**Hand-over after the visit: single-axis linear stage, sold without a motor**

The customer sells motion kits to small workshops that build their own drilling, marking and test stations, run them and pay for their own repairs. They want a compact motorised slide, 300 a year. It must be reasonably cheap: below the branded units, but not a hobby item.

**Work**
- Working stroke 130 mm at 80 mm/s, with 890 N of thrust. The force may act up to 100 mm above the payload's mounting face.
- Payload 50 kg lying flat, 15 kg upright. For upright use the buyer fits a motor with a brake.
- Return to a position within 0.1 mm.
- Buyers do run slides into the end at full speed with the drive still pushing. That must not wreck anything.

**Motor, the buyer's own**
- NEMA 34 stepper: 86 mm square, 73 mm pilot, four M5 on a 69.6 mm square, shaft at most 32 mm long.
- Weight up to 4 kg, rotor inertia 1,400 g cm². It leaves about 1 N m at 1,000 rpm.
- The buyer's coupling is up to 40 mm in diameter and 45 mm long.

**Fit**
- Within 450 x 180 x 105 mm without the motor, and at most 8.5 kg.
- It stands on a flat machine bed, and the motor must not touch that bed.
- Room for the buyer's home and limit sensors, each on two M3 screws 19 mm apart.
- Indoors, dry, some dust. Dusty sites must be able to add a flat cover strip later.

**Upkeep**
- Hand tools only. Wearing parts must come from any bearing dealer. Greasing must not mean dismantling.

**Our side**
- We are a milling shop. This volume pays for no moulds or dies, and we have no fitter to scrape or shim at assembly.

The designer's answer:

**What one newton metre can push**

The motor settles the drive. At 1,000 rpm, 80 mm/s needs at least 4.8 mm a turn. With 1 N m and 90% efficiency, 890 N allows at most 2π x 0.9 x 1 / 890 = 6.4 mm a turn. A belt on a 40 mm per turn pulley would need 5.7 N m, so it is out without a gearbox. A plain trapezoidal screw of 5 mm lead, at about 40% efficiency, needs 1.8 N m. A ball screw of 5 mm lead needs 890 x 0.005 / (2π x 0.9) = 0.79 N m and turns at 960 rpm. I take a rolled 16 x 5 screw with a flanged nut, driven directly. A 1.8 degree step is then 0.025 mm.

The price is that it runs backward. Upright, 15 kg and about 2 kg of moving parts put 0.13 N m on the shaft, which the motor's brake must hold.

**Guides**

The worst load on the guides is 890 N acting 100 mm above the payload face, which is 133 mm above the screw: 118 N m. With one block on each rail, each block would take 59 N m as a twist. With two blocks on each rail, 76 mm apart, it becomes 780 N a block, and the payload adds 125 N. Size 15 blocks are rated at 11.4 kN, so I use two rails, 110 mm apart, and four blocks. Any dealer has them.

**Stacking it low**

Half an 86 mm motor is 43 mm, so I put the screw 45 mm above the bed and the motor clears it by 2 mm. Catalogue support units AK12 and AF12 have their axis 25 mm above the foot, which puts their seat at 20 mm.

If the rails stood on that same level, the block tops would be at 48 mm and the nut housing, whose top is at 63 mm, would cut right through a 13 mm carriage. So the rails stand on ledges at 31 mm, with the screw in an 87 mm wide channel between them. Block tops come to 59 mm and the housing sinks only 4 mm into the carriage. The table is at 72 mm.

An extrusion would suit this section, but its die doesn't pay at 300 a year. I mill the base from 6061-T6 plate. Three pockets, 14 mm deep, in the underside take out nearly 1 kg; without them there would be almost nothing left of the mass limit. Solid bands stay under the supports and the four M6 machine screws. Those screws are reached from above by running the carriage to one end and then the other.

**Lining up without shims**

Rails, supports and motor plate are each pushed against a 2 mm shoulder while their screws are tightened. All these seats and shoulders are cut in one set-up. The blocks still vary by about 0.1 mm, so the nut must find its own place. Its housing is bored 28.8 mm for a 28 mm nut, which gives 0.4 mm each way, and M4 flange screws with washers have 0.75 mm each way in the 5.5 mm holes. The flange screws are tightened last, with the nut close to the fixed support, where the screw is held best.

I estimate 0.21 mm of error in height at worst and 0.28 mm sideways. Both at once make 0.35 mm, which fits. The M5 screws that the flange is drilled for would leave only 0.25 mm. Six M4 are strong enough: even a blow of 5.6 kN puts 0.93 kN on each, and the proof load of an M4 of class 8.8 is about 5 kN. A drag check over the stroke shows whether the nut was clamped true.

The carriage has one reference edge for one pair of blocks; the other pair has 0.5 mm of room at its skirt. Two 4 mm dowels square the nut housing to the carriage and carry the thrust: 890 / (2 x 12.6 mm²) = 35 MPa in shear.

**Holding the screw**

Only the motor end is fixed axially, by the AK12's preloaded angular contact pair. At the far end a 6000 bearing slides in its support. If the screw warms by 30 K, its 262 mm of thread grows 0.09 mm, and two fixed ends would turn that into bearing load.

**Running into the end**

At 80 mm/s, 52 kg holds 0.17 J, but the rotor holds 0.71 J and the screw a little more: about 0.95 J, without the buyer's coupling. Buffers between carriage and end plates are the obvious choice. But an end plate stands on four M5 screws in the middle of a 12 mm foot. About 3.2 kN at 48 mm above that foot pries with a 6 mm lever, which is 6.4 kN a screw.

So I put two polyurethane buffers on posts at each end of the nut housing, where they meet the steel support units. At the motor end most of the blow then stays between nut, screw and fixed support. I estimate that a pair stops this in 2.5 mm, at about 3.2 kN with the drive still pushing at 0.9 N m. The carriage has 3 mm before it touches a plate. Total travel is 158 mm, so the 130 mm stroke keeps 14 mm at each end.

Along the screw, each support is held by friction alone: two M8 bolts at about 12 kN each, with a coefficient of 0.2, hold 4.8 kN. The fixed support itself is good for about 3.25 kN, a catalogue figure to confirm with the units bought. There is no torque limiter, so the buyer must set the driver to 2.5 N m at most, which is 2.8 kN in a slow stall. Held while the motor slows, that push can load a springy buffer to twice as much, 5.6 kN. So a friction slip clutch must go between motor and screw, set above the 0.9 N m of work but well below 1.4 N m, which doubled already makes 3.2 kN; that also holds the upright load. It costs money and some of the 43 mm of length still free, and whether one fits there and keeps so narrow a setting must still be checked.

**The motor's place**

The motor plate stands on a tongue of the base. A notch, 64.12 mm wide over a 64 mm tongue, sets it sideways; the step sets its height and distance. Two sloping arms only brace it, and go on afterwards so that they can't pull it out of line. The low axis leaves just 3.5 mm of metal between pilot bore and notch, directly above the tongue.

The screw's 10 mm stub ends 2 mm short of a 32 mm motor shaft. There are 53 mm between drive end plate and motor plate for the 45 mm coupling. It must be a slit beam or bellows type with clamp hubs, because both shafts enter its middle; a jaw coupling has no room. It should accept 0.2 mm of offset.

**Cover, sensors and leads**

The payload bolts to two lips, 6 mm high, at the carriage's edges. They start at the blocks' outer edges, so they hardly bend the plate. A strip laid on the end plates, at 76 mm, passes between the lips. The payload's face is 2 mm higher, so a 1 mm strip has 1 mm of air. Each end plate has two M6 holes for it. Their screw heads stand higher than the payload's face, so with a strip fitted, a payload longer than the carriage must stay clear of them.

Sensor holes are in one side of the base, 5 mm beyond each end of the stroke, and the flag screws under the carriage's skirt. These leads stay outside the channel. A 6 mm hole in the far end plate lets out the lead of any switch put inside. Nothing electrical moves, so there is no cable chain.

**Making and assembling**

All seven made designs are milled from 6061-T6 plate or flat bar and anodised. The rest is bought.

Rails, blocks and floating support go on the base first. Screw, nut, housing, buffers and fixed support are put together on the bench, lowered in, and slid along the land into the floating support. Then come the carriage, the final tightening of the nut, the end plates, the motor plate and the arms.

The nut's flange faces the far end, where a deeper channel under the carriage lets in key and grease gun. The end plates are screwed from below, so a new screw or screw bearing means taking the stage off its machine. That keeps tops and sides clear, but the customer must still be asked whether the workshops can live with it.

**Check against the brief**

- Stroke 130 mm: met, with 14 mm spare at each end.
- 890 N at 80 mm/s: 0.79 N m at 960 rpm by calculation, but not yet shown with drag. Seals, wipers, guides and the preloaded bearings must stay within the remaining 0.21 N m; measure that on the first one.
- 50 kg flat, force 100 mm up: met, about 0.9 kN a block against 11.4 kN.
- 15 kg upright: met, only with a braked motor, and the weight counts as part of the 890 N.
- Return within 0.1 mm: to be tested.
- Running into the end: missed with a stepper that keeps in step, otherwise to be tested. The estimated 3.2 kN leaves out the coupling and lies barely under the fixed support's limit, and a stepper that keeps in step while it slows pushes harder than 0.9 N m and can exceed it.
- Size: met as drawn, 407 x 160 x 93 mm; the clutch may add 43 mm to the length at most.
- Mass 8.5 kg: estimated at 7.5 kg; weigh the first one.
- Motor, coupling, cover and sensors: met, with 2 mm between motor and bed, a thin strip and the coupling types named above. A 4 kg motor, even with its weight 100 mm behind its face, pulls less than 0.1 kN on each upper M4 arm screw. Jaw couplings are a miss: unless the customer rules them out, the stub must be shortened. For payloads longer than the carriage, the strip needs a fixing that stays below the payload's face.
- No shimming: met by calculation for offset, 0.35 mm of error in the worst sum against 0.4 mm of float. Float doesn't take up tilt, so how square the flange's seat lies to the screw has yet to be worked out, and toleranced on the housing.
- Some dust: to be tested. Blocks and nut have wipers, but the screw lies open until a cover is fitted.
- Upkeep: met for hand tools, greasing and dealer parts, except that the screw must be ordered with its ends machined, and changing it or its bearings needs the stage off the machine. The drawing of those ends that we order by goes out with every stage, so that any dealer can order the screw.
- Price: not costed; that has to be done before release, clutch included.

**Slip clutch: not drawn yet**

The model that follows has no clutch, and that holds up release.

design.py (build123d, millimetres) builds the pieces and their assembly, and ends with product, the parts list, where each made piece names the folder of its shop programs. Its other words: bodies: what moves as one, the first standing still; joins: how the copies of a body hold; joints: a tree, each at 0 in the pose drawn; stops: copies that meet at the end of a range; couples: gears, screws, belts and cables; order: each copy with the way it comes from, and how far; show: about six seconds of the product at work; carries: the load of its use; yearly: how many are made in a year; spec: the ratings, loads, sizes and flows of such a product; tools: tool points with their payload; unit: two parts of one bought reducer or screw; tolerances: datums, sizes and fits that matter, by piece. Part 1 of 2:

FILE: design.py
"""Ball screw linear stage: 130 mm stroke, two size 15 rails, 16 x 5 screw, bracket for a NEMA 34 motor, sold without the motor."""

import math

from build123d import *


# Screws and their holes, by thread
PITCH = {2: 0.4, 3: 0.5, 4: 0.7, 5: 0.8, 6: 1, 8: 1.25}
CLEAR = {3: 3.4, 4: 4.5, 5: 5.5, 6: 6.6, 8: 9}
COUNTERBORE = {3: 6, 4: 7.5, 5: 10, 6: 11, 8: 14}
HEAD = {2: 3.8, 3: 5.5, 4: 7, 5: 8.5, 8: 13}
KEY = {2: 1.5, 3: 2.5, 4: 3, 5: 4, 8: 6}
SHORT_TAP = {3: 6, 4: 8, 5: 10, 6: 12}  # depth of a blind thread
LONG_TAP = {4: 9.5}  # for the screws and studs that go in a full 2 d
RUN_OUT = 3  # pitches that the drill goes past a blind thread
POINT = 140  # drill point
BUTTON_HEAD = (7.6, 2.2)  # ISO 7380 M4
LEAD_IN = 0.5
EDGE_BREAK = 0.3

# Base: x runs from the far end plate's inner face toward the motor
SPAN = 320  # between the end plates
BASE_W = 140
FLOOR = 17  # under the end plates and the bracket arms
LEDGE = 31  # rail seats
CHANNEL_W = 87
SHOULDER_H = 2  # rails, supports and motor plate are pushed against such shoulders while their screws are tightened
AXIS = 45  # height of the screw
LAND_GAP = (17, 285)  # beyond these, a low land on the +y side of the channel is the shoulder of each support
LAND_WAY = 14  # width of the cut between the lands
LAND_R = 4.5
PLATE_T = 12
BASE_END = 361
BASE_CORNER = 10
TONGUE_W = 64
TONGUE_T = 7
TONGUE_SEAT = TONGUE_T - SHOULDER_H  # the step that the motor plate stands in
TONGUE_SHORT = 1  # the tongue ends behind the motor face, so a motor bears on the plate alone
TONGUE_SINK = (8, 2.5)  # for the button heads
TONGUE_ROOT = 3.5  # a little over the cutter's radius
FOOT_X = (100, SPAN - 100)  # M6 holes to the machine
FOOT_Y = 20
FOOT_SINK = 7
SPARE_X = 30  # M5
SPARE_Y = 34
SENSOR_PITCH = 19  # M3 pairs in the +y side, for the buyer's home and limit sensors; their leads stay outside the channel
SENSOR_Z = 24
SENSOR_PAST = 5  # beyond each end of the stroke
RELIEFS = ((36, 90), (110, 210), (230, 282))  # pockets in the underside, between the bolted bands
RELIEF_W = 124
RELIEF_DEEP = 14
RELIEF_R = 10
BASE_SINK = 5.5  # heads of the M5 screws that come from below

# End plates
PLATE_TOP = 76
PLATE_CHAMFER = 3
PLATE_HOLE_Y = 57.5  # M6
PLATE_SCREW_Y = (-PLATE_HOLE_Y, -FOOT_Y, FOOT_Y, PLATE_HOLE_Y)
PLATE_X = (-PLATE_T / 2, SPAN + PLATE_T / 2)
SHAFT_WAY = 32
LEAD_WAY = 6  # through the far plate, in the corner of the channel: lets a switch lead out
LEAD_WAY_AT = (-39, 28 - AXIS)

# Motor bracket. The motor face is NEMA 34, for motors with the standard 31.75 or 32 mm shaft; a longer shaft needs the buyer's spacer flange.
# The coupling is a slit beam or bellows type with clamp hubs, up to 40 x 45, whose relieved middle both shafts enter; a jaw coupling has no room.
MOTOR_X = 385
MOTOR_W = 110
MOTOR_T = 10
MOTOR_TOP = 93
MOTOR_LIFT = 0.5  # the plate stands on the tongue, clear of the machine
MOTOR_PILOT = 73.05  # NEMA 34 pilot
MOTOR_HOLES = 69.6  # NEMA 34 bolt square
MOTOR_SHAFT = 32  # NEMA 34 shaft, at most, from the motor face
SHAFT_GAP = 2  # from that shaft to the stub
NOTCH_W = TONGUE_W + 0.12  # keys the plate on the tongue
TONGUE_SCREW_X = 4  # from the plate's inner face
TONGUE_SCREW_Y = 26
ARM_T = 10
ARM_H = 36
ARM_FLAT = 12
ARM_TOE = 3
ARM_L = ARM_FLAT + ARM_H - ARM_TOE  # the edge slopes at 45 degrees
ARM_Y = (MOTOR_W - ARM_T) / 2
ARM_SCREW_Z = (8, 28)  # M4, above the floor
ARM_SINK = 4.5  # their heads lie below the motor face
ARM_FOOT_SCREW = 31  # from the motor plate
MOTOR_FACE = MOTOR_X + MOTOR_T
TONGUE_END = MOTOR_FACE - TONGUE_SHORT

# Profile rails and blocks, size 15
RAIL_Y = 55
RAIL_L = SPAN - 2
RAIL_W = 15
RAIL_H = 15
RAIL_WAIST = 11
RAIL_PITCH = 60
RAIL_HOLES = 6
RAIL_SINK = 5.3
RAIL_X = [SPAN / 2 + RAIL_PITCH * (k - (RAIL_HOLES - 1) / 2) for k in range(RAIL_HOLES)]
BLOCK_H = 28
BLOCK_W = 34
BLOCK_GAP = 4.3
BLOCK_L = 39.4
BLOCK_HOLES = 26
BLOCK_THREAD = 5
BLOCK_PLAY = 0.15
BLOCK_X = 38  # from the carriage's middle
CAP_L = 9
CAP_INSET = 0.5
WIPER_T = 2
CAP_SCREWS = ((13, 11.6), (-13, 11.6))  # across, high
CAP_SCREW = (2, 14)
CAP_THREAD = 4
BLOCK_NIPPLE_Z = 22.5
GUIDE_BALL = 2.8
GUIDE_TRACK = 2.9
GUIDE_BALLS = 36  # in one loop
GUIDE_TURN = 3
GUIDE_ROWS = ((7.1, 14.6, 12), (7.1, 8.7, -12))  # loaded row across and high, and the lean of its loop

# Carriage
CARRIAGE_L = 156
CARRIAGE_W = 160
CARRIAGE_T = 13
LIP_W = 8
LIP_H = 6
LIP_HOLE_X = 35  # M5, for the payload
LIP_HOLE_Y = (CARRIAGE_W - LIP_W) / 2
SKIRT_H = 2  # one skirt is the blocks' reference edge
SKIRT_PLAY = 0.5  # at the other pair of blocks
BLOCK_SINK = 5.2
HOUSING_SINK = 5.2
HOUSING_HOLES = (30, 32)  # along, across
FLAG_X = 10  # M3 under the +y skirt, for the flag that trips the buyer's sensors
SEAT_W = 74  # channel for the nut housing
WAY_FROM = 30  # from here to each end the channel is deeper
WAY_DEEP = 7  # passes over the supports; at the far end it also lets key and grease gun reach the nut
WAY_W = 44  # at the motor end
POCKET_R = 4.5
CARRIAGE_Z = LEDGE + BLOCK_H
TABLE_Z = CARRIAGE_Z + CARRIAGE_T
CARRIAGE_GAP = 3  # to either end plate when the bumpers touch, and so their give
CARRIAGE_X = SPAN - CARRIAGE_GAP - CARRIAGE_L / 2

# Bumpers: two on posts at each end of the nut housing. They meet the steel supports beside their bolts, so a blow stays in the screw set.
# A pair gives about 1.1 kN a mm: it stops 50 kg and the motor's rotor from 80 mm/s within 2.5 mm and about 3.2 kN, with the drive still pushing
BUMPER_D = 15
BUMPER_TIP = 12.6
BUMPER_H = 10
BUMPER_PLATE = (13, 1.5)  # diameter, thickness
BUMPER_STUD = 6  # M4
BUMPER_AT = (27, -11)  # across and above the screw's axis
POST_L = 15  # reaches past the nut's flange and its screws
POST_AF = 7
POST_THREAD = 8  # M4, stud and hole
BUMPER_REACH = POST_L + BUMPER_H

# Ball nut (1605, flanged) and its housing
NUT_D = 28
NUT_L = 50
NUT_BORE = 16.4
FLANGE_D = 48
FLANGE_T = 10
FLANGE_FLATS = 40
FLANGE_PCD = 38
FLANGE_ANGLES = (0, 45, 135, 180, 225, 315)
FLANGE_TAP = 11  # M4 in the housing, though the flange is drilled for M5: so the nut can float
FLANGE_WASHER = (4.3, 9, 0.8)  # ISO 7089 M4: bore, diameter, thickness
FLANGE_HOLES = [(FLANGE_PCD / 2 * math.cos(math.radians(a)), FLANGE_PCD / 2 * math.sin(math.radians(a))) for a in FLANGE_ANGLES]
NUT_WIPER = (22, 3)  # diameter, thickness
NUT_OIL_ANGLE = 157.5
NUT_OIL_DEEP = 7.5
DEFLECTOR_D = 10
DEFLECTOR_WAY = 9.2
DEFLECTOR_FOOT = 11.4  # from the axis
CIRCUITS = ((1, 90), (3, 210), (5, 330))  # turn of the track, angle of the deflector
NUT_BALL = 3.175
LOADED_BALLS = 15  # in one circuit
LOADED_FROM = 33  # degrees past the deflector
CROSSING_BALLS = ((-16, 9.5, 1.3), (0, 9.7, 0), (16, 9.5, -1.3))  # angle, radius, height: lifted over the screw's land
HOUSING_W = 64
HOUSING_H = 36
HOUSING_CHAMFER = 3
HOUSING_BORE = 28.8  # clear of the nut: it floats 0.4 each way, and is clamped where the screw holds it
HOUSING_TAP = 9.5  # M5; the drill stays clear of the bore
SEAT_DEEP = AXIS + HOUSING_H / 2 - CARRIAGE_Z
DOWEL_D = 4  # two square the housing to the carriage and carry the thrust
DOWEL_L = 12
DOWEL_Y = 24
DOWEL_SET = 8  # pressed into the housing
DOWEL_PRESS = 3.98
DOWEL_SLIP = 4.02
DOWEL_SLOT = 1.5  # the carriage has one hole and one slot
DOWEL_SLOT_W = 4.06
DOWEL_DEEP = DOWEL_L - DOWEL_SET + 1
DOWEL_DRILL = 3.8
REAM_RUN_OUT = 1.5

# Support units AK12 (fixed) and AF12 (floating). As sold, their axis lies within 0.02 of its place from the foot and from the +y side
SUPPORT_W = 70
SUPPORT_FOOT = 25
SUPPORT_SHOULDER = 10  # above the axis
SUPPORT_TOP = 18
SUPPORT_CROWN = 36
SUPPORT_BOLT_Y = 26  # M8
SUPPORT_SINK = 11
FLOATING_T = 20
FIXED_T = 24
FLOATING_X = 2  # from the far end plate
BED = AXIS - SUPPORT_FOOT  # the channel's floor, on which both stand
BEARING_W = 8
TAIL_BEARING = (10, 26)  # 6000
TAIL_SEAT = 26.02  # G7: the outer ring slides
TAIL_JOURNAL = 10.01  # the inner ring is pressed on
TAIL_INSET = 2
THRUST_BEARING = (12, 28)  # 7001
THRUST_BALL = 4.4
THRUST_BALLS = 11
BEARING_SEAT = 2 * BEARING_W
COVER_W = 34
COVER_T = 6
COVER_GAP = 0.3  # only the cover's nose bears, on the outer rings
COVER_NOSE = 27.5
COVER_HOLES = 26
COVER_SINK = 3.2
COVER_SCREW = (3, 8)
COVER_CORNER = 3
SEAL = (16, 22, 4)  # narrow type with no spring; drawn as fitted, though lip and jacket are a few tenths tight as sold
SEAL_BACK = 5  # from the bearing
COLLAR_L = 5.5
COLLAR_BORE = 12.02
COLLAR_CHAMFER = 0.3
LOCKNUT_AF = 19
LOCKNUT_CORNER = 4
LOCKNUT_T = 8
LOCKNUT_RECESS = (26, 3)  # in the support: diameter, depth
LOCKNUT_GAP = 3  # to the drive end plate
LOCKNUT_PITCH = 1
SET_SCREW_L = 5
SET_SCREW_Z = 5  # from the locknut's clamping face
LOCKNUT_X = SPAN - LOCKNUT_GAP - LOCKNUT_T
FIXED_X = LOCKNUT_X - COLLAR_L - BEARING_SEAT

STROKE = 130
TRAVEL = SPAN - CARRIAGE_L - 2 * CARRIAGE_GAP
OVERRUN = (TRAVEL - STROKE) / 2
NUT_X = FLOATING_X + FLOATING_T + BUMPER_REACH + TRAVEL  # the flange's seat
HOUSING_FROM = NUT_X - CARRIAGE_X
HOUSING_L = FIXED_X - BUMPER_REACH - NUT_X

# Ball screw, 16 x 5, right hand; its supplier machines the ends to these sizes
SCREW_D = 16
LEAD = 5
BALL_CIRCLE = 16.6
BALL_TRACK = 3.3
TAIL_L = 11
CIRCLIP_GROOVE = (9.6, 1.1)  # DIN 471 10 x 1
JOURNAL_L = 36  # the end for an AK12
JOURNAL_THREAD = 11
THREAD_RELIEF = (10.6, 1.5)  # diameter, width
STUB_D = 10
STUB_END = MOTOR_FACE - MOTOR_SHAFT - SHAFT_GAP
THREAD_X = FLOATING_X + FLOATING_T - TAIL_INSET
SHOULDER_X = FIXED_X - COLLAR_L
THREAD_L = SHOULDER_X - THREAD_X
TRACK_Z = (THREAD_X - NUT_X) % LEAD  # where the ball track crosses the nut's x axis
DEFLECTORS = [(TRACK_Z + LEAD * (turn + angle / 360 + 0.5), angle) for turn, angle in CIRCUITS]

UP = (Align.CENTER, Align.CENTER, Align.MIN)
DOWN = (Align.CENTER, Align.CENTER, Align.MAX)
ALONG = (Align.MIN, Align.CENTER, Align.MIN)
SIDES = (1, -1)


def both(x, y):
    return [(x, side * y) for side in SIDES]


def four(x, y):
    return both(-x, y) + both(x, y)


RAIL_SCREWS = [p for x in RAIL_X for p in both(x, RAIL_Y)]
FOOT_HOLES = [p for x in FOOT_X for p in both(x, FOOT_Y)]
SPARE_HOLES = both(SPARE_X, SPARE_Y)
SENSOR_X = [SPAN / 2 + end * (STROKE / 2 + SENSOR_PAST) + side * SENSOR_PITCH / 2 for end in SIDES for side in SIDES]
SUPPORT_BOLTS = both(FLOATING_X + FLOATING_T / 2, SUPPORT_BOLT_Y) + both(FIXED_X + FIXED_T / 2, SUPPORT_BOLT_Y)
PLATE_SCREWS = [(x, y) for x in PLATE_X for y in PLATE_SCREW_Y]
ARM_FOOT_SCREWS = both(MOTOR_X - ARM_FOOT_SCREW, ARM_Y)
TONGUE_SCREWS = both(MOTOR_X + TONGUE_SCREW_X, TONGUE_SCREW_Y)
ARM_SCREWS = [(side * ARM_Y, FLOOR + z - AXIS) for side in SIDES for z in ARM_SCREW_Z]
BLOCKS = four(BLOCK_X, RAIL_Y)
BLOCK_SCREWS = [(x + u, y + v) for x, y in BLOCKS for u, v in four(BLOCK_HOLES / 2, BLOCK_HOLES / 2)]
HOUSING_SCREWS = four(HOUSING_HOLES[0] / 2, HOUSING_HOLES[1] / 2)
DOWELS = both(0, DOWEL_Y)
POSTS = [(side * BUMPER_AT[0], BUMPER_AT[1]) for side in SIDES]
LIP_HOLES = four(LIP_HOLE_X, LIP_HOLE_Y)
FLAG_HOLES = [(side * FLAG_X, LIP_HOLE_Y) for side in SIDES]
COVER_SCREWS = four(COVER_HOLES / 2, COVER_HOLES / 2)
PAST_END = CARRIAGE_L / 2 + 2 * POCKET_R
WAYS = ((-PAST_END, -WAY_FROM, SEAT_W), (WAY_FROM, PAST_END, WAY_W))  # from, to, width; each is open at its end


def blind_hole(d, depth, core, drilled):
    """Runs down from z = 0: d wide to depth, then as the drill left it."""
    tip = core / 2 / math.tan(math.radians(POINT / 2))
    with BuildPart() as hole:
        with BuildSketch(Plane.XZ):
            Polygon((0, 0), (0, -drilled - tip), (core / 2, -drilled), (core / 2, -depth), (d / 2, -depth), (d / 2, 0), align=None)
        revolve(axis=Axis.Z)
    return hole.part


def tapped_hole(d, depth=None):
    depth = depth or SHORT_TAP[d]
    return blind_hole(d, depth, d - PITCH[d], depth + RUN_OUT * PITCH[d])


def dowel_hole(d, depth):
    return blind_hole(d, depth, DOWEL_DRILL, depth + REAM_RUN_OUT)


def facing(at, normal):
    return Plane(origin=at, z_dir=normal).location


def circles(part, d):
    return part.edges().filter_by(GeomType.CIRCLE).filter_by(lambda e: abs(e.radius - d / 2) < 0.001)


# Made pieces. Those that stand across the screw have their origin on its axis, z along it and y upward.


def make_base():
    with BuildPart() as base:
        with BuildSketch() as plan:
            with Locations((-PLATE_T, 0)):
                Rectangle(BASE_END + PLATE_T, BASE_W, align=(Align.MIN, Align.CENTER))
            fillet(plan.vertices().group_by(Axis.X)[-1], BASE_CORNER)
        extrude(amount=FLOOR)
        with Locations((BASE_END, 0, 0)):  # tongue under the motor plate
            Box(TONGUE_END - BASE_END, TONGUE_W, TONGUE_T, align=ALONG)
        with Locations((MOTOR_X, 0, TONGUE_SEAT)):
            Box(MOTOR_T, TONGUE_W, SHOULDER_H, align=ALONG, mode=Mode.SUBTRACT)
        fillet([base.edges().filter_by(Axis.Z).sort_by_distance((x, y, TONGUE_T / 2))[0] for x, y in both(BASE_END, TONGUE_W / 2)], TONGUE_ROOT)
        with BuildSketch(Plane.YZ):  # ledges, each with a shoulder for its rail
            edge = RAIL_Y - RAIL_W / 2
            Polygon((CHANNEL_W / 2, FLOOR), (BASE_W / 2, FLOOR), (BASE_W / 2, LEDGE), (edge, LEDGE), (edge, LEDGE + SHOULDER_H), (CHANNEL_W / 2, LEDGE + SHOULDER_H), align=None)
            mirror(about=Plane.YZ)
        extrude(amount=SPAN)
        with Locations((0, 0, FLOOR)):
            Box(SPAN, CHANNEL_W, BED - FLOOR, align=ALONG)
        with BuildSketch(Plane.XY.offset(BED)):  # lands beside the supports
            with Locations((0, CHANNEL_W / 2)):
                Rectangle(SPAN, (CHANNEL_W - SUPPORT_W) / 2, align=(Align.MIN, Align.MAX))
            with Locations((LAND_GAP[0], CHANNEL_W / 2)):
                RectangleRounded(LAND_GAP[1] - LAND_GAP[0], LAND_WAY, LAND_R, align=(Align.MIN, Align.MAX), mode=Mode.SUBTRACT)
        extrude(amount=SHOULDER_H)
        with BuildSketch():
            for start, end in RELIEFS:
                with Locations(((start + end) / 2, 0)):
                    RectangleRounded(end - start, RELIEF_W, RELIEF_R)
        extrude(amount=RELIEF_DEEP, mode=Mode.SUBTRACT)
        with Locations([(x, y, LEDGE) for x, y in RAIL_SCREWS]):
            add(tapped_hole(4), mode=Mode.SUBTRACT)
        with Locations([(x, y, BED) for x, y in FOOT_HOLES]):
            CounterBoreHole(CLEAR[6] / 2, COUNTERBORE[6] / 2, FOOT_SINK)
        with Locations([(x, y, BED) for x, y in SPARE_HOLES]):
            add(tapped_hole(5), mode=Mode.SUBTRACT)
        with Locations([(x, y, BED) for x, y in SUPPORT_BOLTS]):
            Hole(8 / 2)
        with Locations([facing((x, BASE_W / 2, SENSOR_Z), (0, 1, 0)) for x in SENSOR_X]):
            add(tapped_hole(3), mode=Mode.SUBTRACT)
        with Locations([facing((x, y, 0), (0, 0, -1)) for x, y in PLATE_SCREWS + ARM_FOOT_SCREWS]):
            CounterBoreHole(CLEAR[5] / 2, COUNTERBORE[5] / 2, BASE_SINK)
        with Locations([facing((x, y, 0), (0, 0, -1)) for x, y in TONGUE_SCREWS]):
            CounterBoreHole(CLEAR[4] / 2, TONGUE_SINK[0] / 2, TONGUE_SINK[1])
    return base.part


def end_plate():
    with BuildPart() as plate:
        with BuildSketch() as face:
            with Locations((0, FLOOR - AXIS)):
                Rectangle(BASE_W, PLATE_TOP - FLOOR, align=(Align.CENTER, Align.MIN))
            chamfer(face.vertices().group_by(Axis.Y)[-1], PLATE_CHAMFER)
        extrude(amount=PLATE_T)
        with Locations([facing((side * PLATE_HOLE_Y, PLATE_TOP - AXIS, PLATE_T / 2), (0, 1, 0)) for side in SIDES]):
            add(tapped_hole(6), mode=Mode.SUBTRACT)
        with Locations([facing((y, FLOOR - AXIS, PLATE_T / 2), (0, -1, 0)) for y in PLATE_SCREW_Y]):
            add(tapped_hole(5), mode=Mode.SUBTRACT)
    return plate.part


def make_far_end_plate():
    with BuildPart() as plate:
        add(end_plate())
        with Locations(LEAD_WAY_AT):
            Hole(LEAD_WAY / 2)
    return plate.part


def make_drive_end_plate():
    with BuildPart() as plate:
        add(end_plate())
        Hole(SHAFT_WAY / 2)
    return plate.part


def make_motor_plate():
    with BuildPart() as plate:
        with BuildSketch():
            with Locations((0, MOTOR_LIFT - AXIS)):
                Rectangle(MOTOR_W, MOTOR_TOP - MOTOR_LIFT, align=(Align.CENTER, Align.MIN))
            with Locations((0, -AXIS)):
                Rectangle(NOTCH_W, TONGUE_SEAT, align=(Align.CENTER, Align.MIN), mode=Mode.SUBTRACT)
            Circle(MOTOR_PILOT / 2, mode=Mode.SUBTRACT)
        extrude(amount=MOTOR_T)
        chamfer(circles(plate, MOTOR_PILOT), LEAD_IN)
        with GridLocations(MOTOR_HOLES, MOTOR_HOLES, 2, 2):
            Hole(5 / 2)
        with Locations([(x, y, MOTOR_T) for x, y in ARM_SCREWS]):
            CounterBoreHole(CLEAR[4] / 2, COUNTERBORE[4] / 2, ARM_SINK)
        with Locations([facing((side * TONGUE_SCREW_Y, TONGUE_SEAT - AXIS, TONGUE_SCREW_X), (0, -1, 0)) for side in SIDES]):
            add(tapped_hole(4, LONG_TAP[4]), mode=Mode.SUBTRACT)
    return plate.part


def make_bracket_arm():
    with BuildPart() as arm:
        with BuildSketch(Plane.XZ):
            Polygon((0, 0), (0, ARM_H), (-ARM_FLAT, ARM_H), (-ARM_L, ARM_TOE), (-ARM_L, 0), align=None)
        extrude(amount=ARM_T / 2, both=True)
        with Locations([facing((0, 0, z), (1, 0, 0)) for z in ARM_SCREW_Z]):
            add(tapped_hole(4), mode=Mode.SUBTRACT)
        with Locations(facing((-ARM_FOOT_SCREW, 0, 0), (0, 0, -1))):
            add(tapped_hole(5), mode=Mode.SUBTRACT)
    return arm.part


def make_carriage():
    with BuildPart() as carriage:
        with BuildSketch(Plane.YZ):
            with Locations((0, -SKIRT_H)):
                Rectangle(CARRIAGE_W, SKIRT_H + CARRIAGE_T + LIP_H, align=(Align.CENTER, Align.MIN))
            with Locations((0, CARRIAGE_T)):
                Rectangle(CARRIAGE_W - 2 * LIP_W, LIP_H, align=(Align.CENTER, Align.MIN), mode=Mode.SUBTRACT)
            with Locations((RAIL_Y + BLOCK_W / 2, 0)):
                Rectangle(2 * RAIL_Y + BLOCK_W + SKIRT_PLAY, SKIRT_H, align=(Align.MAX, Align.MAX), mode=Mode.SUBTRACT)
        extrude(amount=CARRIAGE_L / 2, both=True)
        Box(CARRIAGE_L, SEAT_W, SEAT_DEEP, align=UP, mode=Mode.SUBTRACT)
        with BuildSketch():
            for start, stop, width in WAYS:
                with Locations(((start + stop) / 2, 0)):
                    RectangleRounded(stop - start, width, POCKET_R)
        extrude(amount=WAY_DEEP, mode=Mode.SUBTRACT)
        with Locations(facing((*DOWELS[0], SEAT_DEEP), (0, 0, -1))):
            add(dowel_hole(DOWEL_SLIP, DOWEL_DEEP), mode=Mode.SUBTRACT)
        with BuildSketch(Plane.XY.offset(SEAT_DEEP)):
            with Locations(DOWELS[1]):
                SlotCenterToCenter(DOWEL_SLOT, DOWEL_SLOT_W, rotation=90)
        extrude(amount=DOWEL_DEEP, mode=Mode.SUBTRACT)
        chamfer([edge for d in (DOWEL_SLIP, DOWEL_SLOT_W) for edge in circles(carriage, d).group_by(Axis.Z)[0]], EDGE_BREAK)
        with Locations([facing((x, y, -SKIRT_H), (0, 0, -1)) for x, y in FLAG_HOLES]):
            add(tapped_hole(3), mode=Mode.SUBTRACT)
        with Locations([(x, y, CARRIAGE_T) for x, y in BLOCK_SCREWS]):
            CounterBoreHole(CLEAR[4] / 2, COUNTERBORE[4] / 2, BLOCK_SINK)
        with Locations([(x, y, CARRIAGE_T) for x, y in HOUSING_SCREWS]):
            CounterBoreHole(CLEAR[5] / 2, COUNTERBORE[5] / 2, HOUSING_SINK)
        with Locations([(x, y, CARRIAGE_T + LIP_H) for x, y in LIP_HOLES]):
            add(tapped_hole(5), mode=Mode.SUBTRACT)
    return carriage.part


def make_nut_housing():
    with BuildPart() as housing:
        with BuildSketch() as face:
            Rectangle(HOUSING_W, HOUSING_H)
            chamfer(face.vertices().group_by(Axis.Y)[0], HOUSING_CHAMFER)
            Circle(HOUSING_BORE / 2, mode=Mode.SUBTRACT)
        extrude(amount=HOUSING_L)
        chamfer(circles(housing, HOUSING_BORE), LEAD_IN)
        with Locations([facing((x, y, 0), (0, 0, -1)) for x, y in FLANGE_HOLES]):
            add(tapped_hole(4, FLANGE_TAP), mode=Mode.SUBTRACT)
        with Locations([facing((y, HOUSING_H / 2, x - HOUSING_FROM), (0, 1, 0)) for x, y in HOUSING_SCREWS]):
            add(tapped_hole(5, HOUSING_TAP), mode=Mode.SUBTRACT)
        with Locations([facing((y, HOUSING_H / 2, x - HOUSING_FROM), (0, 1, 0)) for x, y in DOWELS]):
            add(dowel_hole(DOWEL_PRESS, DOWEL_SET), mode=Mode.SUBTRACT)
        chamfer(circles(housing, DOWEL_PRESS).group_by(Axis.Y)[-1], EDGE_BREAK)
        with Locations([facing((x, y, z), (0, 0, way)) for z, way in ((0, -1), (HOUSING_L, 1)) for x, y in POSTS]):
            add(tapped_hole(4, LONG_TAP[4]), mode=Mode.SUBTRACT)
    return housing.part


# Bought: support units


def support_block(thick):
    with BuildPart() as block:
        with BuildSketch() as face:
            with Locations((0, -SUPPORT_FOOT)):
                Rectangle(SUPPORT_W, SUPPORT_FOOT + SUPPORT_SHOULDER, align=(Align.CENTER, Align.MIN))
                Rectangle(SUPPORT_CROWN, SUPPORT_FOOT + SUPPORT_TOP, align=(Align.CENTER, Align.MIN))
            chamfer(face.vertices().group_by(Axis.Y)[0] + face.vertices().group_by(Axis.Y)[-1], LEAD_IN)
        extrude(amount=thick)
        with Locations([facing((side * SUPPORT_BOLT_Y, SUPPORT_SHOULDER, thick / 2), (0, 1, 0)) for side in SIDES]):
            CounterBoreHole(CLEAR[8] / 2, COUNTERBORE[8] / 2, SUPPORT_SINK)
    return block.part


def make_floating_support():
    with BuildPart() as support:
        add(support_block(FLOATING_T))
        Hole(TAIL_SEAT / 2)
        chamfer(circles(support, TAIL_SEAT), LEAD_IN)
    return support.part


def make_fixed_support():
    with BuildPart() as support:
        add(support_block(FIXED_T))
        Hole(SEAL[1] / 2)
        Cylinder(THRUST_BEARING[1] / 2, BEARING_SEAT, align=UP, mode=Mode.SUBTRACT)
        with Locations((0, 0, FIXED_T)):
            Cylinder(LOCKNUT_RECESS[0] / 2, LOCKNUT_RECESS[1], align=DOWN, mode=Mode.SUBTRACT)
        with Locations([facing((x, y, 0), (0, 0, -1)) for x, y in COVER_SCREWS]):
            add(tapped_hole(3), mode=Mode.SUBTRACT)
    return support.part


def make_bearing_cover():
    with BuildPart() as cover:
        with BuildSketch():
            RectangleRounded(COVER_W, COVER_W, COVER_CORNER)
        extrude(amount=COVER_T - COVER_GAP)
        Cylinder(COVER_NOSE / 2, COVER_T, align=UP)
        Hole(SEAL[1] / 2)
        with Locations([facing((x, y, 0), (0, 0, -1)) for x, y in COVER_SCREWS]):
            CounterBoreHole(CLEAR[3] / 2, COUNTERBORE[3] / 2, COVER_SINK)
    return cover.part


def make_spacer_collar():
    with BuildPart() as collar:
        with BuildSketch():
            Circle(SEAL[0] / 2)
            Circle(COLLAR_BORE / 2, mode=Mode.SUBTRACT)
        extrude(amount=COLLAR_L)
        chamfer(collar.edges().filter_by(GeomType.CIRCLE), COLLAR_CHAMFER)
    return collar.part


def make_locknut():
    with BuildPart() as nut:
        with BuildSketch():
            RectangleRounded(LOCKNUT_AF, LOCKNUT_AF, LOCKNUT_CORNER, rotation=45)
        extrude(amount=LOCKNUT_T)
        Hole(THRUST_BEARING[0] / 2)  # M12 x 1
        with Locations(facing((0, 0, SET_SCREW_Z), (0, 1, 0))):
            Cylinder(3 / 2, LOCKNUT_AF, align=UP, mode=Mode.SUBTRACT)
    return nut.part


# Bought: profile rail guide


def rail_section(play):
    w, waist, h = RAIL_W / 2 + play, RAIL_WAIST / 2 + play, RAIL_H + play
    with BuildSketch(Plane.YZ) as section:
        Polygon((0, 0), (w - 0.4, 0), (w, 0.4), (w, 4 + play), (waist, 6 + play), (waist, 8.3 - play), (w, 10.3 - play), (w, h - 2), (waist, h), (0, h), align=None)
        mirror(about=Plane.YZ)
    return section.sketch


LOOPS = [Pos(0, side * y, z) * Rot(lean if side > 0 else 180 - lean, 0, 0) for y, z, lean in GUIDE_ROWS for side in SIDES]  # the loaded row lies on x, the return row toward y


def make_rail():
    with BuildPart() as rail:
        extrude(rail_section(0), amount=RAIL_L / 2, both=True)
        with Locations(LOOPS):
            Cylinder(GUIDE_TRACK / 2, RAIL_L, rotation=(0, 90, 0), mode=Mode.SUBTRACT)
        with Locations([(x - SPAN / 2, 0, RAIL_H) for x in RAIL_X]):
            CounterBoreHole(CLEAR[4] / 2, COUNTERBORE[4] / 2, RAIL_SINK)
    return rail.part


def make_guide_block():
    with BuildPart() as block:
        with Locations((0, 0, BLOCK_GAP)):
            Box(BLOCK_L, BLOCK_W, BLOCK_H - BLOCK_GAP, align=UP)
        chamfer(block.edges().filter_by(Axis.X), 0.5)
        with Locations((0, 0, BLOCK_H)):  # relief between the two seats
            Box(BLOCK_L, RAIL_W, 0.5, align=DOWN, mode=Mode.SUBTRACT)
        extrude(rail_section(BLOCK_PLAY), amount=BLOCK_L, both=True, mode=Mode.SUBTRACT)
        with Locations(LOOPS):
            with Locations((0, 0), (0, 2 * GUIDE_TURN)):
                Cylinder(GUIDE_TRACK / 2, BLOCK_L, rotation=(0, 90, 0), mode=Mode.SUBTRACT)
        with Locations([(x, y, BLOCK_H) for x, y in four(BLOCK_HOLES / 2, BLOCK_HOLES / 2)]):
            Cylinder(4 / 2, BLOCK_THREAD, align=DOWN, mode=Mode.SUBTRACT)
        with Locations([facing((end * BLOCK_L / 2, y, z), (end, 0, 0)) for end in SIDES for y, z in CAP_SCREWS]):
            Cylinder(CAP_SCREW[0] / 2, CAP_THREAD, align=DOWN, mode=Mode.SUBTRACT)
    return block.part


def block_end(length, inset):
    with BuildPart() as end:
        with Locations((0, 0, BLOCK_GAP)):
            Box(length, BLOCK_W - 2 * inset, BLOCK_H - BLOCK_GAP - inset, align=(Align.MIN, Align.CENTER, Align.MIN))
        chamfer(end.edges().filter_by(Axis.X), 1)
        extrude(rail_section(BLOCK_PLAY), amount=length, both=True, mode=Mode.SUBTRACT)
        with Locations(facing((0, 0, BLOCK_NIPPLE_Z), (1, 0, 0))):
            Hole(4 / 2)
        with Locations([facing((0, y, z), (1, 0, 0)) for y, z in CAP_SCREWS]):
            Hole(CAP_SCREW[0] / 2 + 0.1)
    return end.part


def make_block_end_cap():
    with BuildPart() as cap:
        add(block_end(CAP_L, CAP_INSET))
        with Locations(LOOPS):
            with Locations((0, GUIDE_TURN)):
                Torus(GUIDE_TURN, GUIDE_TRACK / 2, rotation=(0, 0, 180), mode=Mode.SUBTRACT)
    return cap.part


def make_block_wiper():
    with BuildPart() as wiper:
        add(block_end(WIPER_T, 2 * CAP_INSET))
    return wiper.part


def make_block_nipple():
    with BuildPart() as nipple:
        with BuildSketch(Plane.XZ):
            Polygon((0, -5), (2, -5), (2, 2), (1.5, 2.6), (1.5, 3.2), (2.2, 3.9), (2.2, 4.5), (1.2, 5.5), (0, 5.5), align=None)
        revolve(axis=Axis.Z)
        with BuildSketch():
            RegularPolygon(3, 6, major_radius=False)
        extrude(amount=2)
    return nipple.part


def make_guide_balls():
    """One loop of balls, drawn as one piece"""
    with BuildSketch() as loop:
        with Locations((0, GUIDE_TURN)):
            SlotCenterToCenter(BLOCK_L, 2 * GUIDE_TURN)
    with BuildPart() as balls:
        with Locations([loop.wire() @ (k / GUIDE_BALLS) for k in range(GUIDE_BALLS)]):
            Sphere(GUIDE_BALL / 2, rotation=(0, 0, 90))
    return balls.part


# Bought: ball screw and nut


def track_turn():
    with BuildPart() as turn:
        with BuildSketch(Plane.XZ):
            with Locations((BALL_CIRCLE / 2, 0)):
                Circle(BALL_TRACK / 2)
        sweep(path=Edge.make_helix(LEAD, LEAD, BALL_CIRCLE / 2), is_frenet=True)
    return turn.part


def make_ball_screw():
    with BuildPart() as screw:
        Cylinder(SCREW_D / 2, THREAD_L, align=UP, rotation=(0, 0, 90))
        chamfer(screw.edges().filter_by(GeomType.CIRCLE), 0.8)
        with Locations([(0, 0, LEAD * k) for k in range(-1, int(THREAD_L / LEAD) - 1)]):
            add(track_turn(), mode=Mode.SUBTRACT)
        with BuildSketch(Plane.XZ):  # tail journal with the circlip's groove
            r, groove, end = TAIL_JOURNAL / 2, CIRCLIP_GROOVE[0] / 2, -BEARING_W - CIRCLIP_GROOVE[1]
            Polygon((0, 0), (0, -TAIL_L), (r - LEAD_IN, -TAIL_L), (r, LEAD_IN - TAIL_L), (r, end), (groove, end), (groove, -BEARING_W), (r, -BEARING_W), (r, 0), align=None)
        revolve(axis=Axis.Z)
        with BuildSketch(Plane.XZ):  # drive journal, M12 x 1 and the stub for the coupling
            r, stub, step, end = THRUST_BEARING[0] / 2, STUB_D / 2, THREAD_L + JOURNAL_L, STUB_END - THREAD_X
            Polygon((0, THREAD_L), (r, THREAD_L), (r, step - LEAD_IN), (r - LEAD_IN, step), (stub, step), (stub, end - LEAD_IN), (stub - LEAD_IN, end), (0, end), align=None)
            with Locations((THREAD_RELIEF[0] / 2, step - JOURNAL_THREAD)):
                Rectangle(r, THREAD_RELIEF[1], align=(Align.MIN, Align.MAX), mode=Mode.SUBTRACT)
        revolve(axis=Axis.Z)
    return screw.part


def radial(angle, r, z):
    """At radius r and height z, looking outward, with x toward -z."""
    return Rot(0, 0, angle) * Pos(r, 0, z) * Rot(0, 90, 0)


NUT_OIL = radial(NUT_OIL_ANGLE, FLANGE_D / 2, -FLANGE_T / 2)


def make_ball_nut():
    with BuildPart() as nut:
        with BuildSketch():
            Circle(FLANGE_D / 2)
            Rectangle(FLANGE_D, FLANGE_FLATS, mode=Mode.INTERSECT)
            with Locations(FLANGE_HOLES):
                Circle(CLEAR[5] / 2, mode=Mode.SUBTRACT)
        extrude(amount=-FLANGE_T)
        Cylinder(NUT_D / 2, NUT_L - FLANGE_T, align=UP)
        chamfer(nut.edges().sort_by(Axis.Z)[-1], 0.8)
        Cylinder(NUT_BORE / 2, 2 * NUT_L, rotation=(0, 0, 150), mode=Mode.SUBTRACT)
        with Locations([(0, 0, TRACK_Z + LEAD * k) for k in range(-3, 8)]):
            add(track_turn(), mode=Mode.SUBTRACT)
        with Locations((0, 0, -FLANGE_T), (0, 0, NUT_L - FLANGE_T - NUT_WIPER[1])):
            Cylinder(NUT_WIPER[0] / 2, NUT_WIPER[1], align=UP, mode=Mode.SUBTRACT)
        with Locations([radial(angle, DEFLECTOR_FOOT, z) for z, angle in DEFLECTORS]):
            Cylinder(DEFLECTOR_D / 2, NUT_D, align=UP, mode=Mode.SUBTRACT)
            Cylinder(DEFLECTOR_WAY / 2, DEFLECTOR_FOOT / 2, align=DOWN, mode=Mode.SUBTRACT)
        with Locations(NUT_OIL):
            Cylinder(6 / 2, NUT_OIL_DEEP, align=DOWN, mode=Mode.SUBTRACT)
            Cylinder(1.5, FLANGE_D / 2, align=DOWN, mode=Mode.SUBTRACT)
    return nut.part


def make_nut_balls():
    """One circuit of balls, with its crossing on x, drawn as one piece"""
    step = (360 - 2 * LOADED_FROM) / (LOADED_BALLS - 1)
    loaded = [(angle, BALL_CIRCLE / 2, LEAD * (angle / 360 - 0.5)) for angle in (LOADED_FROM + k * step for k in range(LOADED_BALLS))]
    with BuildPart() as balls:
        with Locations([Rot(0, 0, angle) * Pos(r, 0, z) for angle, r, z in (*loaded, *CROSSING_BALLS)]):
            Sphere(NUT_BALL / 2)
    return balls.part


def make_nut_deflector():
    with BuildPart() as deflector:
        Cylinder(DEFLECTOR_D / 2, NUT_D / 2 - DEFLECTOR_FOOT, align=UP)
        with Locations((0, 0, -DEFLECTOR_FOOT)):  # a little under the nut's skin
            Cylinder(NUT_D / 2 - 0.2, 2 * DEFLECTOR_D, rotation=(0, 90, 0), mode=Mode.INTERSECT)
    return deflector.part


def make_nut_wiper():
    with BuildPart() as wiper:
        Cylinder(NUT_WIPER[0] / 2, NUT_WIPER[1], align=UP)
        Hole(NUT_BORE / 2)
    return wiper.part


def make_nut_nipple():
    """DIN 71412 C, M6; the head points to x."""
    with BuildPart() as nipple:
        Cylinder(3, 5.5, align=DOWN)
        chamfer(nipple.edges().group_by(Axis.Z)[0], 0.6)
        with BuildSketch():
            RegularPolygon(4.5, 6, major_radius=False, rotation=30)
        extrude(amount=12.5)
        with BuildSketch(Plane.XY.offset(8)):
            Polygon((0, 0), (12, 0), (12, 1.6), (9.4, 3.25), (8.3, 3.25), (7.3, 2.45), (5.9, 2.45), (4.5, 3), (0, 3), align=None)
        revolve(axis=Axis((0, 0, 8), (1, 0, 0)))
        with Locations((0, 0, -5.5)):
            Cylinder(1.25, 13.5, align=UP, mode=Mode.SUBTRACT)
    return nipple.part


# Bought: bearings, seals and fasteners


def thrust_ring(bore, outer, lip):
    """A ring with the balls' groove; lip is the outer ring's diameter beside the balls, at the top, and cuts nothing from the inner ring."""
    pitch = sum(THRUST_BEARING) / 2
    with BuildPart() as ring:
        with BuildSketch(Plane.XZ) as section:
            with Locations(((bore + outer) / 4, BEARING_W / 2)):
                Rectangle((outer - bore) / 2, BEARING_W)
            chamfer(section.vertices(), 0.3)
            with Locations((pitch / 2, BEARING_W / 2)):
                Circle(THRUST_BALL / 2 + 0.03, mode=Mode.SUBTRACT)
                Rectangle(lip - pitch, BEARING_W / 2, align=(Align.CENTER, Align.MIN), mode=Mode.SUBTRACT)
        revolve(axis=Axis.Z)
    return ring.part


def make_thrust_bearing_outer():
    return thrust_ring(22.8, THRUST_BEARING[1], 24.1)


def make_thrust_bearing_inner():
    return thrust_ring(THRUST_BEARING[0], 17.2, 22)


def make_thrust_bearing_balls():
    pitch = sum(THRUST_BEARING) / 4
    with BuildPart() as balls:
        with BuildSketch(Plane.XZ):  # cage
            with Locations((pitch, BEARING_W / 2 + 1)):
                Rectangle(1.4, 3.6)
        revolve(axis=Axis.Z)
        with Locations((0, 0, BEARING_W / 2)):
            with PolarLocations(pitch, THRUST_BALLS, start_angle=15):
                Sphere(THRUST_BALL / 2)
    return balls.part


def make_tail_bearing_outer():
    """Balls, cage and shields are drawn as part of this ring"""
    with BuildPart() as ring:
        Cylinder(TAIL_BEARING[1] / 2, BEARING_W, align=UP)
        chamfer(ring.edges().filter_by(GeomType.CIRCLE), 0.3)
        Hole(15.3 / 2)
        with Locations((0, 0, 0), (0, 0, BEARING_W)):  # the shields lie a little deeper
            Cylinder(22.6 / 2, 0.6, mode=Mode.SUBTRACT)
    return ring.part


def make_tail_bearing_inner():
    with BuildPart() as ring:
        Cylinder(15.1 / 2, BEARING_W, align=UP)
        Hole(TAIL_BEARING[0] / 2)
    return ring.part


def make_shaft_seal():
    """Its back is on z = 0; the lip leans toward the bearings."""
    r, outer, w = SEAL[0] / 2, SEAL[1] / 2, SEAL[2]
    with BuildPart() as seal:
        with BuildSketch(Plane.XZ):
            Polygon((r + 0.7, 0), (outer - 0.3, 0), (outer, 0.3), (outer, w), (outer - 1, w), (outer - 1, 1.2), (r + 1.3, 1.2), (r + 0.7, w - 0.4), (r, w - 0.8), (r, w - 1.2), align=None)
        revolve(axis=Axis.Z)
    return seal.part


def make_circlip():
    inner, lug, gap, wide = CIRCLIP_GROOVE[0] / 2, 3.3, 2.4, 3
    with BuildPart() as ring:
        with BuildSketch():
            with Locations((0, 0.4)):
                Circle(inner + 1.4)
            with Locations([(side * (gap + wide) / 2, -3) for side in SIDES]):
                Rectangle(wide, inner + lug, align=(Align.CENTER, Align.MAX))
            Circle(inner + lug, mode=Mode.INTERSECT)
            Circle(inner, mode=Mode.SUBTRACT)
            Rectangle(gap, inner + 2 * lug, align=(Align.CENTER, Align.MAX), mode=Mode.SUBTRACT)
            with Locations([(side * (gap + wide) / 2, -6) for side in SIDES]):
                Circle(0.75, mode=Mode.SUBTRACT)
        extrude(amount=1)
    return ring.part


def make_cap_screw(d, length):
    with BuildPart() as screw:
        Cylinder(HEAD[d] / 2, d, align=UP)
        Cylinder(d / 2, length, align=DOWN)
        rims = screw.edges().filter_by(GeomType.CIRCLE).sort_by(Axis.Z)
        chamfer([rims[0], rims[-1]], d / 10)
        with BuildSketch(Plane.XY.offset(d)):
            RegularPolygon(KEY[d] / 2, 6, major_radius=False)
        extrude(amount=-0.55 * d, mode=Mode.SUBTRACT)
    return screw.part


def make_tongue_screw():
    r, h = BUTTON_HEAD[0] / 2, BUTTON_HEAD[1]
    with BuildPart() as screw:
        with BuildSketch(Plane.XZ):
            with BuildLine():
                Polyline((1.55, h), (0, h), (0, -10), (1.55, -10), (2, -9.5), (2, 0), (r, 0), (r, 0.3))
                RadiusArc((r, 0.3), (1.55, h), -5)
            make_face()
        revolve(axis=Axis.Z)
        with BuildSketch(Plane.XY.offset(h)):
            RegularPolygon(2.5 / 2, 6, major_radius=False)
        extrude(amount=-1.3, mode=Mode.SUBTRACT)
    return screw.part


def make_set_screw():
    """Its tip ends on z = 0. The brass tip and the steel screw are one piece"""
    with BuildPart() as screw:
        with BuildSketch(Plane.XZ):
            Polygon((0, 0), (0.75, 0), (0.75, 0.9), (1.2, 0.9), (1.5, 1.2), (1.5, SET_SCREW_L - 0.3), (1.2, SET_SCREW_L), (0, SET_SCREW_L), align=None)
        revolve(axis=Axis.Z)
        with BuildSketch(Plane.XY.offset(SET_SCREW_L)):
            RegularPolygon(1.5 / 2, 6, major_radius=False)
        extrude(amount=-1.5, mode=Mode.SUBTRACT)
    return screw.part


def make_flange_washer():
    with BuildPart() as washer:
        Cylinder(FLANGE_WASHER[1] / 2, FLANGE_WASHER[2], align=UP)
        Hole(FLANGE_WASHER[0] / 2)
    return washer.part


def make_dowel():
    with BuildPart() as pin:
        Cylinder(DOWEL_D / 2, DOWEL_L, align=UP)
        chamfer(pin.edges().filter_by(GeomType.CIRCLE), 0.4)
    return pin.part


def make_bumper_post():
    undercut = 1.5 * PITCH[4]
    with BuildPart() as post:
        Cylinder(0.59 * POST_AF, POST_L, align=UP)
        chamfer(post.edges().filter_by(GeomType.CIRCLE), LEAD_IN)
        with BuildSketch():
            RegularPolygon(POST_AF / 2, 6, major_radius=False, rotation=30)
        extrude(amount=POST_L, mode=Mode.INTERSECT)
        with Locations((0, 0, POST_L)):
            Cylinder(4 / 2, POST_THREAD, align=DOWN, mode=Mode.SUBTRACT)
        Cylinder(3.1 / 2, undercut, align=DOWN)
        with Locations((0, 0, -undercut)):
            Cylinder(4 / 2, POST_THREAD - undercut, align=DOWN)
        chamfer(post.edges().group_by(Axis.Z)[0], 0.4)
    return post.part


def make_bumper_stud():
    with BuildPart() as stud:
        Cylinder(BUMPER_PLATE[0] / 2, BUMPER_PLATE[1], align=UP)
        Cylinder(4 / 2, BUMPER_STUD, align=DOWN)
        chamfer(stud.edges().group_by(Axis.Z)[0], 0.4)
    return stud.part


def make_bumper():
    with BuildPart() as bumper:
        Cone(BUMPER_D / 2, BUMPER_TIP / 2, BUMPER_H, align=UP)
        fillet(bumper.edges().group_by(Axis.Z)[-1], 0.9)
        Cylinder(BUMPER_PLATE[0] / 2, BUMPER_PLATE[1], align=UP, mode=Mode.SUBTRACT)
    return bumper.part


def on_axis(x, way=1):
    """On the screw's axis at x: z toward the motor (or away from it), y upward."""
    return Plane(origin=(x, 0, AXIS), x_dir=(0, way, 0), z_dir=(way, 0, 0)).location


def from_below(x, y, z):
    return Location((x, y, z), (180, 0, 0))

if __name__ == "__main__":
    rail, block, cap, wiper, nipple, balls = make_rail(), make_guide_block(), make_block_end_cap(), make_block_wiper(), make_block_nipple(), make_guide_balls()
    arm, collar, seal, dowel = make_bracket_arm(), make_spacer_collar(), make_shaft_seal(), make_dowel()
    post, stud, bumper, washer = make_bumper_post(), make_bumper_stud(), make_bumper(), make_flange_washer()
    outer, inner, cage = make_thrust_bearing_outer(), make_thrust_bearing_inner(), make_thrust_bearing_balls()
    nut_balls, deflector, nut_wiper, tongue_screw = make_nut_balls(), make_nut_deflector(), make_nut_wiper(), make_tongue_screw()
    m2x14, m3x8, m4x12, m4x16, m4x20, m5x12, m5x20, m8x40 = (make_cap_screw(*size) for size in (CAP_SCREW, COVER_SCREW, (4, 12), (4, 16), (4, 20), (5, 12), (5, 20), (8, 40)))
    blocks = [Location((CARRIAGE_X + x, y, LEDGE), (0, 0, 0 if x > 0 else 180)) for x, y in BLOCKS]  # nipples outward
    ends = [place * Rot(0, 0, turn) * Pos(BLOCK_L / 2, 0, 0) for place in blocks for turn in (0, 180)]
    pair = [on_axis(FIXED_X), on_axis(FIXED_X + BEARING_SEAT, -1)]  # face to face
    posts = [face * Pos(x, y) for face in (on_axis(NUT_X + HOUSING_L), on_axis(NUT_X, -1)) for x, y in POSTS]
    pads = [place * Pos(0, 0, POST_L) for place in posts]
    cover_x = FIXED_X - COVER_T

    assembly = Compound(children=[
        Location() * make_base(),  # Base-1
        on_axis(-PLATE_T) * make_far_end_plate(),  # Far end plate-1
        on_axis(SPAN) * make_drive_end_plate(),  # Drive end plate-1
        on_axis(MOTOR_X) * make_motor_plate(),  # Motor plate-1
        *[Location((MOTOR_X, side * ARM_Y, FLOOR)) * arm for side in SIDES],  # Bracket arm
        Location((CARRIAGE_X, 0, CARRIAGE_Z)) * make_carriage(),  # Carriage-1
        on_axis(NUT_X) * make_nut_housing(),  # Nut housing-1
        on_axis(FLOATING_X) * make_floating_support(),  # Floating support-1
        on_axis(FIXED_X) * make_fixed_support(),  # Fixed support-1
        on_axis(cover_x) * make_bearing_cover(),  # Bearing cover-1
        *[on_axis(x) * collar for x in (SHOULDER_X, LOCKNUT_X - COLLAR_L)],  # Spacer collar
        on_axis(LOCKNUT_X) * make_locknut(),  # Locknut-1
        *[Location((SPAN / 2, side * RAIL_Y, LEDGE)) * rail for side in SIDES],  # Rail
        *[place * block for place in blocks],  # Guide block
        *[place * cap for place in ends],  # Guide end cap
        *[place * Pos(CAP_L, 0, 0) * wiper for place in ends],  # Guide wiper
        *[place * facing((CAP_L + WIPER_T, 0, BLOCK_NIPPLE_Z), (1, 0, 0)) * nipple for place in ends[::2]],  # Guide grease nipple
        *[place * facing((CAP_L + WIPER_T, y, z), (1, 0, 0)) * m2x14 for place in ends for y, z in CAP_SCREWS],  # Guide cap screw
        *[place * loop * balls for place in blocks for loop in LOOPS],  # Guide balls
        on_axis(THREAD_X) * make_ball_screw(),  # Ball screw-1
        on_axis(NUT_X) * make_ball_nut(),  # Ball nut-1
        *[on_axis(NUT_X) * radial(angle, DEFLECTOR_FOOT, z) * deflector for z, angle in DEFLECTORS],  # Nut deflector
        *[on_axis(NUT_X + z) * Rot(0, 0, angle) * nut_balls for z, angle in DEFLECTORS],  # Nut balls
        *[on_axis(NUT_X + z) * nut_wiper for z in (-FLANGE_T, NUT_L - FLANGE_T - NUT_WIPER[1])],  # Nut wiper
        on_axis(NUT_X) * NUT_OIL * make_nut_nipple(),  # Nut grease nipple-1
        *[place * outer for place in pair],  # Thrust bearing outer ring
        *[place * inner for place in pair],  # Thrust bearing inner ring
        *[place * cage for place in pair],  # Thrust bearing balls
        on_axis(THREAD_X - BEARING_W) * make_tail_bearing_outer(),  # Tail bearing outer ring-1
        on_axis(THREAD_X - BEARING_W) * make_tail_bearing_inner(),  # Tail bearing inner ring-1
        on_axis(THREAD_X - BEARING_W, -1) * make_circlip(),  # Circlip-1
        *[place * seal for place in (on_axis(FIXED_X - SEAL_BACK), on_axis(FIXED_X + BEARING_SEAT + SEAL_BACK, -1))],  # Shaft seal
        Location((LOCKNUT_X + SET_SCREW_Z, 0, AXIS + THRUST_BEARING[0] / 2)) * make_set_screw(),  # Set screw-1
        *[Location((CARRIAGE_X + x, y, AXIS + HOUSING_H / 2 - DOWEL_SET)) * dowel for x, y in DOWELS],  # Dowel
        *[place * post for place in posts],  # Bumper post
        *[place * stud for place in pads],  # Bumper stud
        *[place * bumper for place in pads[:2]],  # Drive end bumper
        *[place * bumper for place in pads[2:]],  # Far end bumper
        *[Location((x, y, LEDGE + RAIL_H - RAIL_SINK)) * m4x16 for x, y in RAIL_SCREWS],  # Rail screw
        *[Location((CARRIAGE_X + x, y, TABLE_Z - BLOCK_SINK)) * m4x12 for x, y in BLOCK_SCREWS],  # Carriage screw
        *[Location((CARRIAGE_X + x, y, TABLE_Z - HOUSING_SINK)) * m5x12 for x, y in HOUSING_SCREWS],  # Housing screw
        *[on_axis(NUT_X - FLANGE_T, -1) * Pos(x, y) * washer for x, y in FLANGE_HOLES],  # Flange washer
        *[on_axis(NUT_X - FLANGE_T - FLANGE_WASHER[2], -1) * Pos(x, y) * m4x20 for x, y in FLANGE_HOLES],  # Flange screw
        *[on_axis(cover_x + COVER_SINK, -1) * Pos(x, y) * m3x8 for x, y in COVER_SCREWS],  # Cover screw
        *[Location((x, y, AXIS + SUPPORT_SHOULDER - SUPPORT_SINK)) * m8x40 for x, y in SUPPORT_BOLTS],  # Support bolt
        *[from_below(x, y, BASE_SINK) * m5x20 for x, y in PLATE_SCREWS + ARM_FOOT_SCREWS],  # Base screw
        *[on_axis(MOTOR_FACE - ARM_SINK) * Pos(x, y) * m4x12 for x, y in ARM_SCREWS],  # Arm screw
        *[from_below(x, y, TONGUE_SINK[1]) * tongue_screw for x, y in TONGUE_SCREWS],  # Tongue screw
    ])


def named(piece, *numbers):
    return [f"{piece}-{n}" for n in numbers]


def copies(piece, count):
    return named(piece, *range(1, count + 1))


def guide(n):
    """The parts of block n."""
    parts = {"block": 1, "end cap": 2, "wiper": 2, "cap screw": 4, "grease nipple": 1, "balls": 4}
    return [f"Guide {part}-{count * (n - 1) + k + 1}" for part, count in parts.items() for k in range(count)]


def thrust_bearing(n):
    return [f"Thrust bearing {part}-{n}" for part in ("outer ring", "inner ring", "balls")]


def put(names, way, travel):
    return {"put": [names] if isinstance(names, str) else names, "from": way, "travel": travel}


def aluminium(folder):
    return {"folder": folder, "material": "aluminium 6061-T6", "finish": "bright anodised aluminium"}


def steel(bought, grams, finish="blackened steel", **more):
    return {"bought": bought, "material": "steel", "finish": finish, "grams": grams, **more}


def thread(male, d, pitch, start, end):
    return {"male": male, "d": d, "pitch": pitch, "from": start, "to": end}


GUIDE = f"profile rail and carriage 15, standard, {RAIL_L} long, 11.4 kN"
BALL_SCREW = f"ball screw and nut {SCREW_D} x {LEAD}, C7, thread {THREAD_L:g} long, 13.5 kN"
THRUST = "fixed support unit AK12, with a preloaded pair of angular contact ball bearings 7001A, 5.8 kN"
BUFFER = f"polyurethane buffer with stud {BUMPER_D} x {BUMPER_H}, M4 x {BUMPER_STUD}, 90 Shore A"
NUT = ["Ball nut-1", *copies("Nut balls", 3), *copies("Nut deflector", 3), *copies("Nut wiper", 2)]
BUMPERS = list(zip(copies("Drive end bumper", 2) + copies("Far end bumper", 2), copies("Bumper stud", 4)))
ABOVE, BELOW, MOTOR_END, FAR_END = [0, 0, 1], [0, 0, -1], [1, 0, 0], [-1, 0, 0]
OIL_WAY = [0, math.cos(math.radians(NUT_OIL_ANGLE)), math.sin(math.radians(NUT_OIL_ANGLE))]

product = {
    "name": "Ball screw linear stage",
    "yearly": 300,
    "pieces": {
        "Base": aluminium("base"),
        "Far end plate": aluminium("far_end_plate"),
        "Drive end plate": aluminium("drive_end_plate"),
        "Motor plate": aluminium("motor_plate"),
        "Bracket arm": aluminium("bracket_arm"),
        "Carriage": aluminium("carriage"),
        "Nut housing": aluminium("nut_housing"),
        "Floating support": steel("floating support unit AF12, housing for bearing 6000", 296),
        "Fixed support": steel(THRUST, 359, threads=[thread(False, 3, PITCH[3], [x, y, 0], [x, y, SHORT_TAP[3]]) for x, y in COVER_SCREWS]),
        "Bearing cover": steel(THRUST, 31),
        "Cover screw": steel(THRUST, 0.9, threads=[thread(True, 3, PITCH[3], [0, 0, 0], [0, 0, -COVER_SCREW[1]])]),
        "Spacer collar": steel(f"spacer collar 12 x 16 x {COLLAR_L}, sold with the AK12", 3.7, "ground steel"),
        "Locknut": steel(f"lock nut M12 x 1, {LOCKNUT_AF} across flats, sold with the AK12", 14,
                         threads=[thread(False, THRUST_BEARING[0], LOCKNUT_PITCH, [0, 0, 0], [0, 0, LOCKNUT_T]),
                                  thread(False, 3, PITCH[3], [0, THRUST_BEARING[0] / 2 + SET_SCREW_L, SET_SCREW_Z], [0, THRUST_BEARING[0] / 2, SET_SCREW_Z])]),
        "Rail": {"bought": GUIDE, "material": "bearing steel", "finish": "ground steel", "grams": 461},
        "Guide block": {"bought": GUIDE, "material": "bearing steel", "finish": "ground steel", "grams": 151,
                        "threads": [thread(False, 4, PITCH[4], [x, y, BLOCK_H], [x, y, BLOCK_H - BLOCK_THREAD]) for x, y in four(BLOCK_HOLES / 2, BLOCK_HOLES / 2)]
                        + [thread(False, 2, PITCH[2], [end * BLOCK_L / 2, y, z], [end * (BLOCK_L / 2 - CAP_THREAD), y, z]) for end in SIDES for y, z in CAP_SCREWS]},
        "Guide end cap": {"bought": GUIDE, "material": "acetal (POM)", "finish": "#1c8a5a plastic", "grams": 6,
                          "threads": [thread(False, 4, PITCH[4], [CAP_L, 0, BLOCK_NIPPLE_Z], [0, 0, BLOCK_NIPPLE_Z])]},
        "Guide cap screw": {"bought": GUIDE, "material": "steel", "finish": "blackened steel", "grams": 0.4, "threads": [thread(True, 2, PITCH[2], [0, 0, 0], [0, 0, -CAP_SCREW[1]])]},
        "Guide wiper": {"bought": GUIDE, "material": "acetal (POM)", "finish": "black plastic", "grams": 2},
        "Guide grease nipple": {"bought": GUIDE, "material": "brass", "finish": "brass", "grams": 1, "threads": [thread(True, 4, PITCH[4], [0, 0, 0], [0, 0, -5])]},
        "Guide balls": {"bought": GUIDE, "material": "bearing steel", "finish": "bright steel", "grams": 3},
        "Ball screw": {"bought": BALL_SCREW, "material": "bearing steel", "finish": "bright steel", "grams": 417,
                       "threads": [thread(True, THRUST_BEARING[0], LOCKNUT_PITCH, [0, 0, THREAD_L + JOURNAL_L - JOURNAL_THREAD], [0, 0, THREAD_L + JOURNAL_L])]},
        "Ball nut": {"bought": BALL_SCREW, "material": "bearing steel", "finish": "grey steel", "grams": 200,
                     "threads": [thread(False, 6, PITCH[6], NUT_OIL.position, (NUT_OIL * Pos(0, 0, -NUT_OIL_DEEP)).position)]},
        "Nut balls": {"bought": BALL_SCREW, "material": "bearing steel", "finish": "bright steel", "grams": 2.4},
        "Nut deflector": {"bought": BALL_SCREW, "material": "PA6-GF30", "finish": "#e8501e plastic", "grams": 0.4},
        "Nut wiper": {"bought": BALL_SCREW, "material": "acetal (POM)", "finish": "black plastic", "grams": 0.7},
        "Nut grease nipple": {"bought": "grease nipple M6, DIN 71412 C, 90 degrees", "material": "zinc steel", "finish": "zinc steel", "grams": 8.3,
                              "threads": [thread(True, 6, PITCH[6], [0, 0, -5.5], [0, 0, 0])]},
        "Thrust bearing outer ring": {"bought": THRUST, "material": "bearing steel", "finish": "ground steel", "grams": 11},
        "Thrust bearing inner ring": {"bought": THRUST, "material": "bearing steel", "finish": "ground steel", "grams": 6},
        "Thrust bearing balls": {"bought": THRUST, "material": "steel balls in a brass cage", "finish": "brass", "grams": 5},
        "Tail bearing outer ring": {"bought": "BEARING 6000"},
        "Tail bearing inner ring": {"bought": "BEARING 6000"},
        "Circlip": {"bought": "shaft circlip DIN 471 10 x 1, groove 9.6 x 1.1", "material": "spring steel", "finish": "blackened spring steel", "grams": 0.4},
        "Shaft seal": {"bought": THRUST, "material": "rubber NBR", "finish": "black rubber", "grams": 1.5},
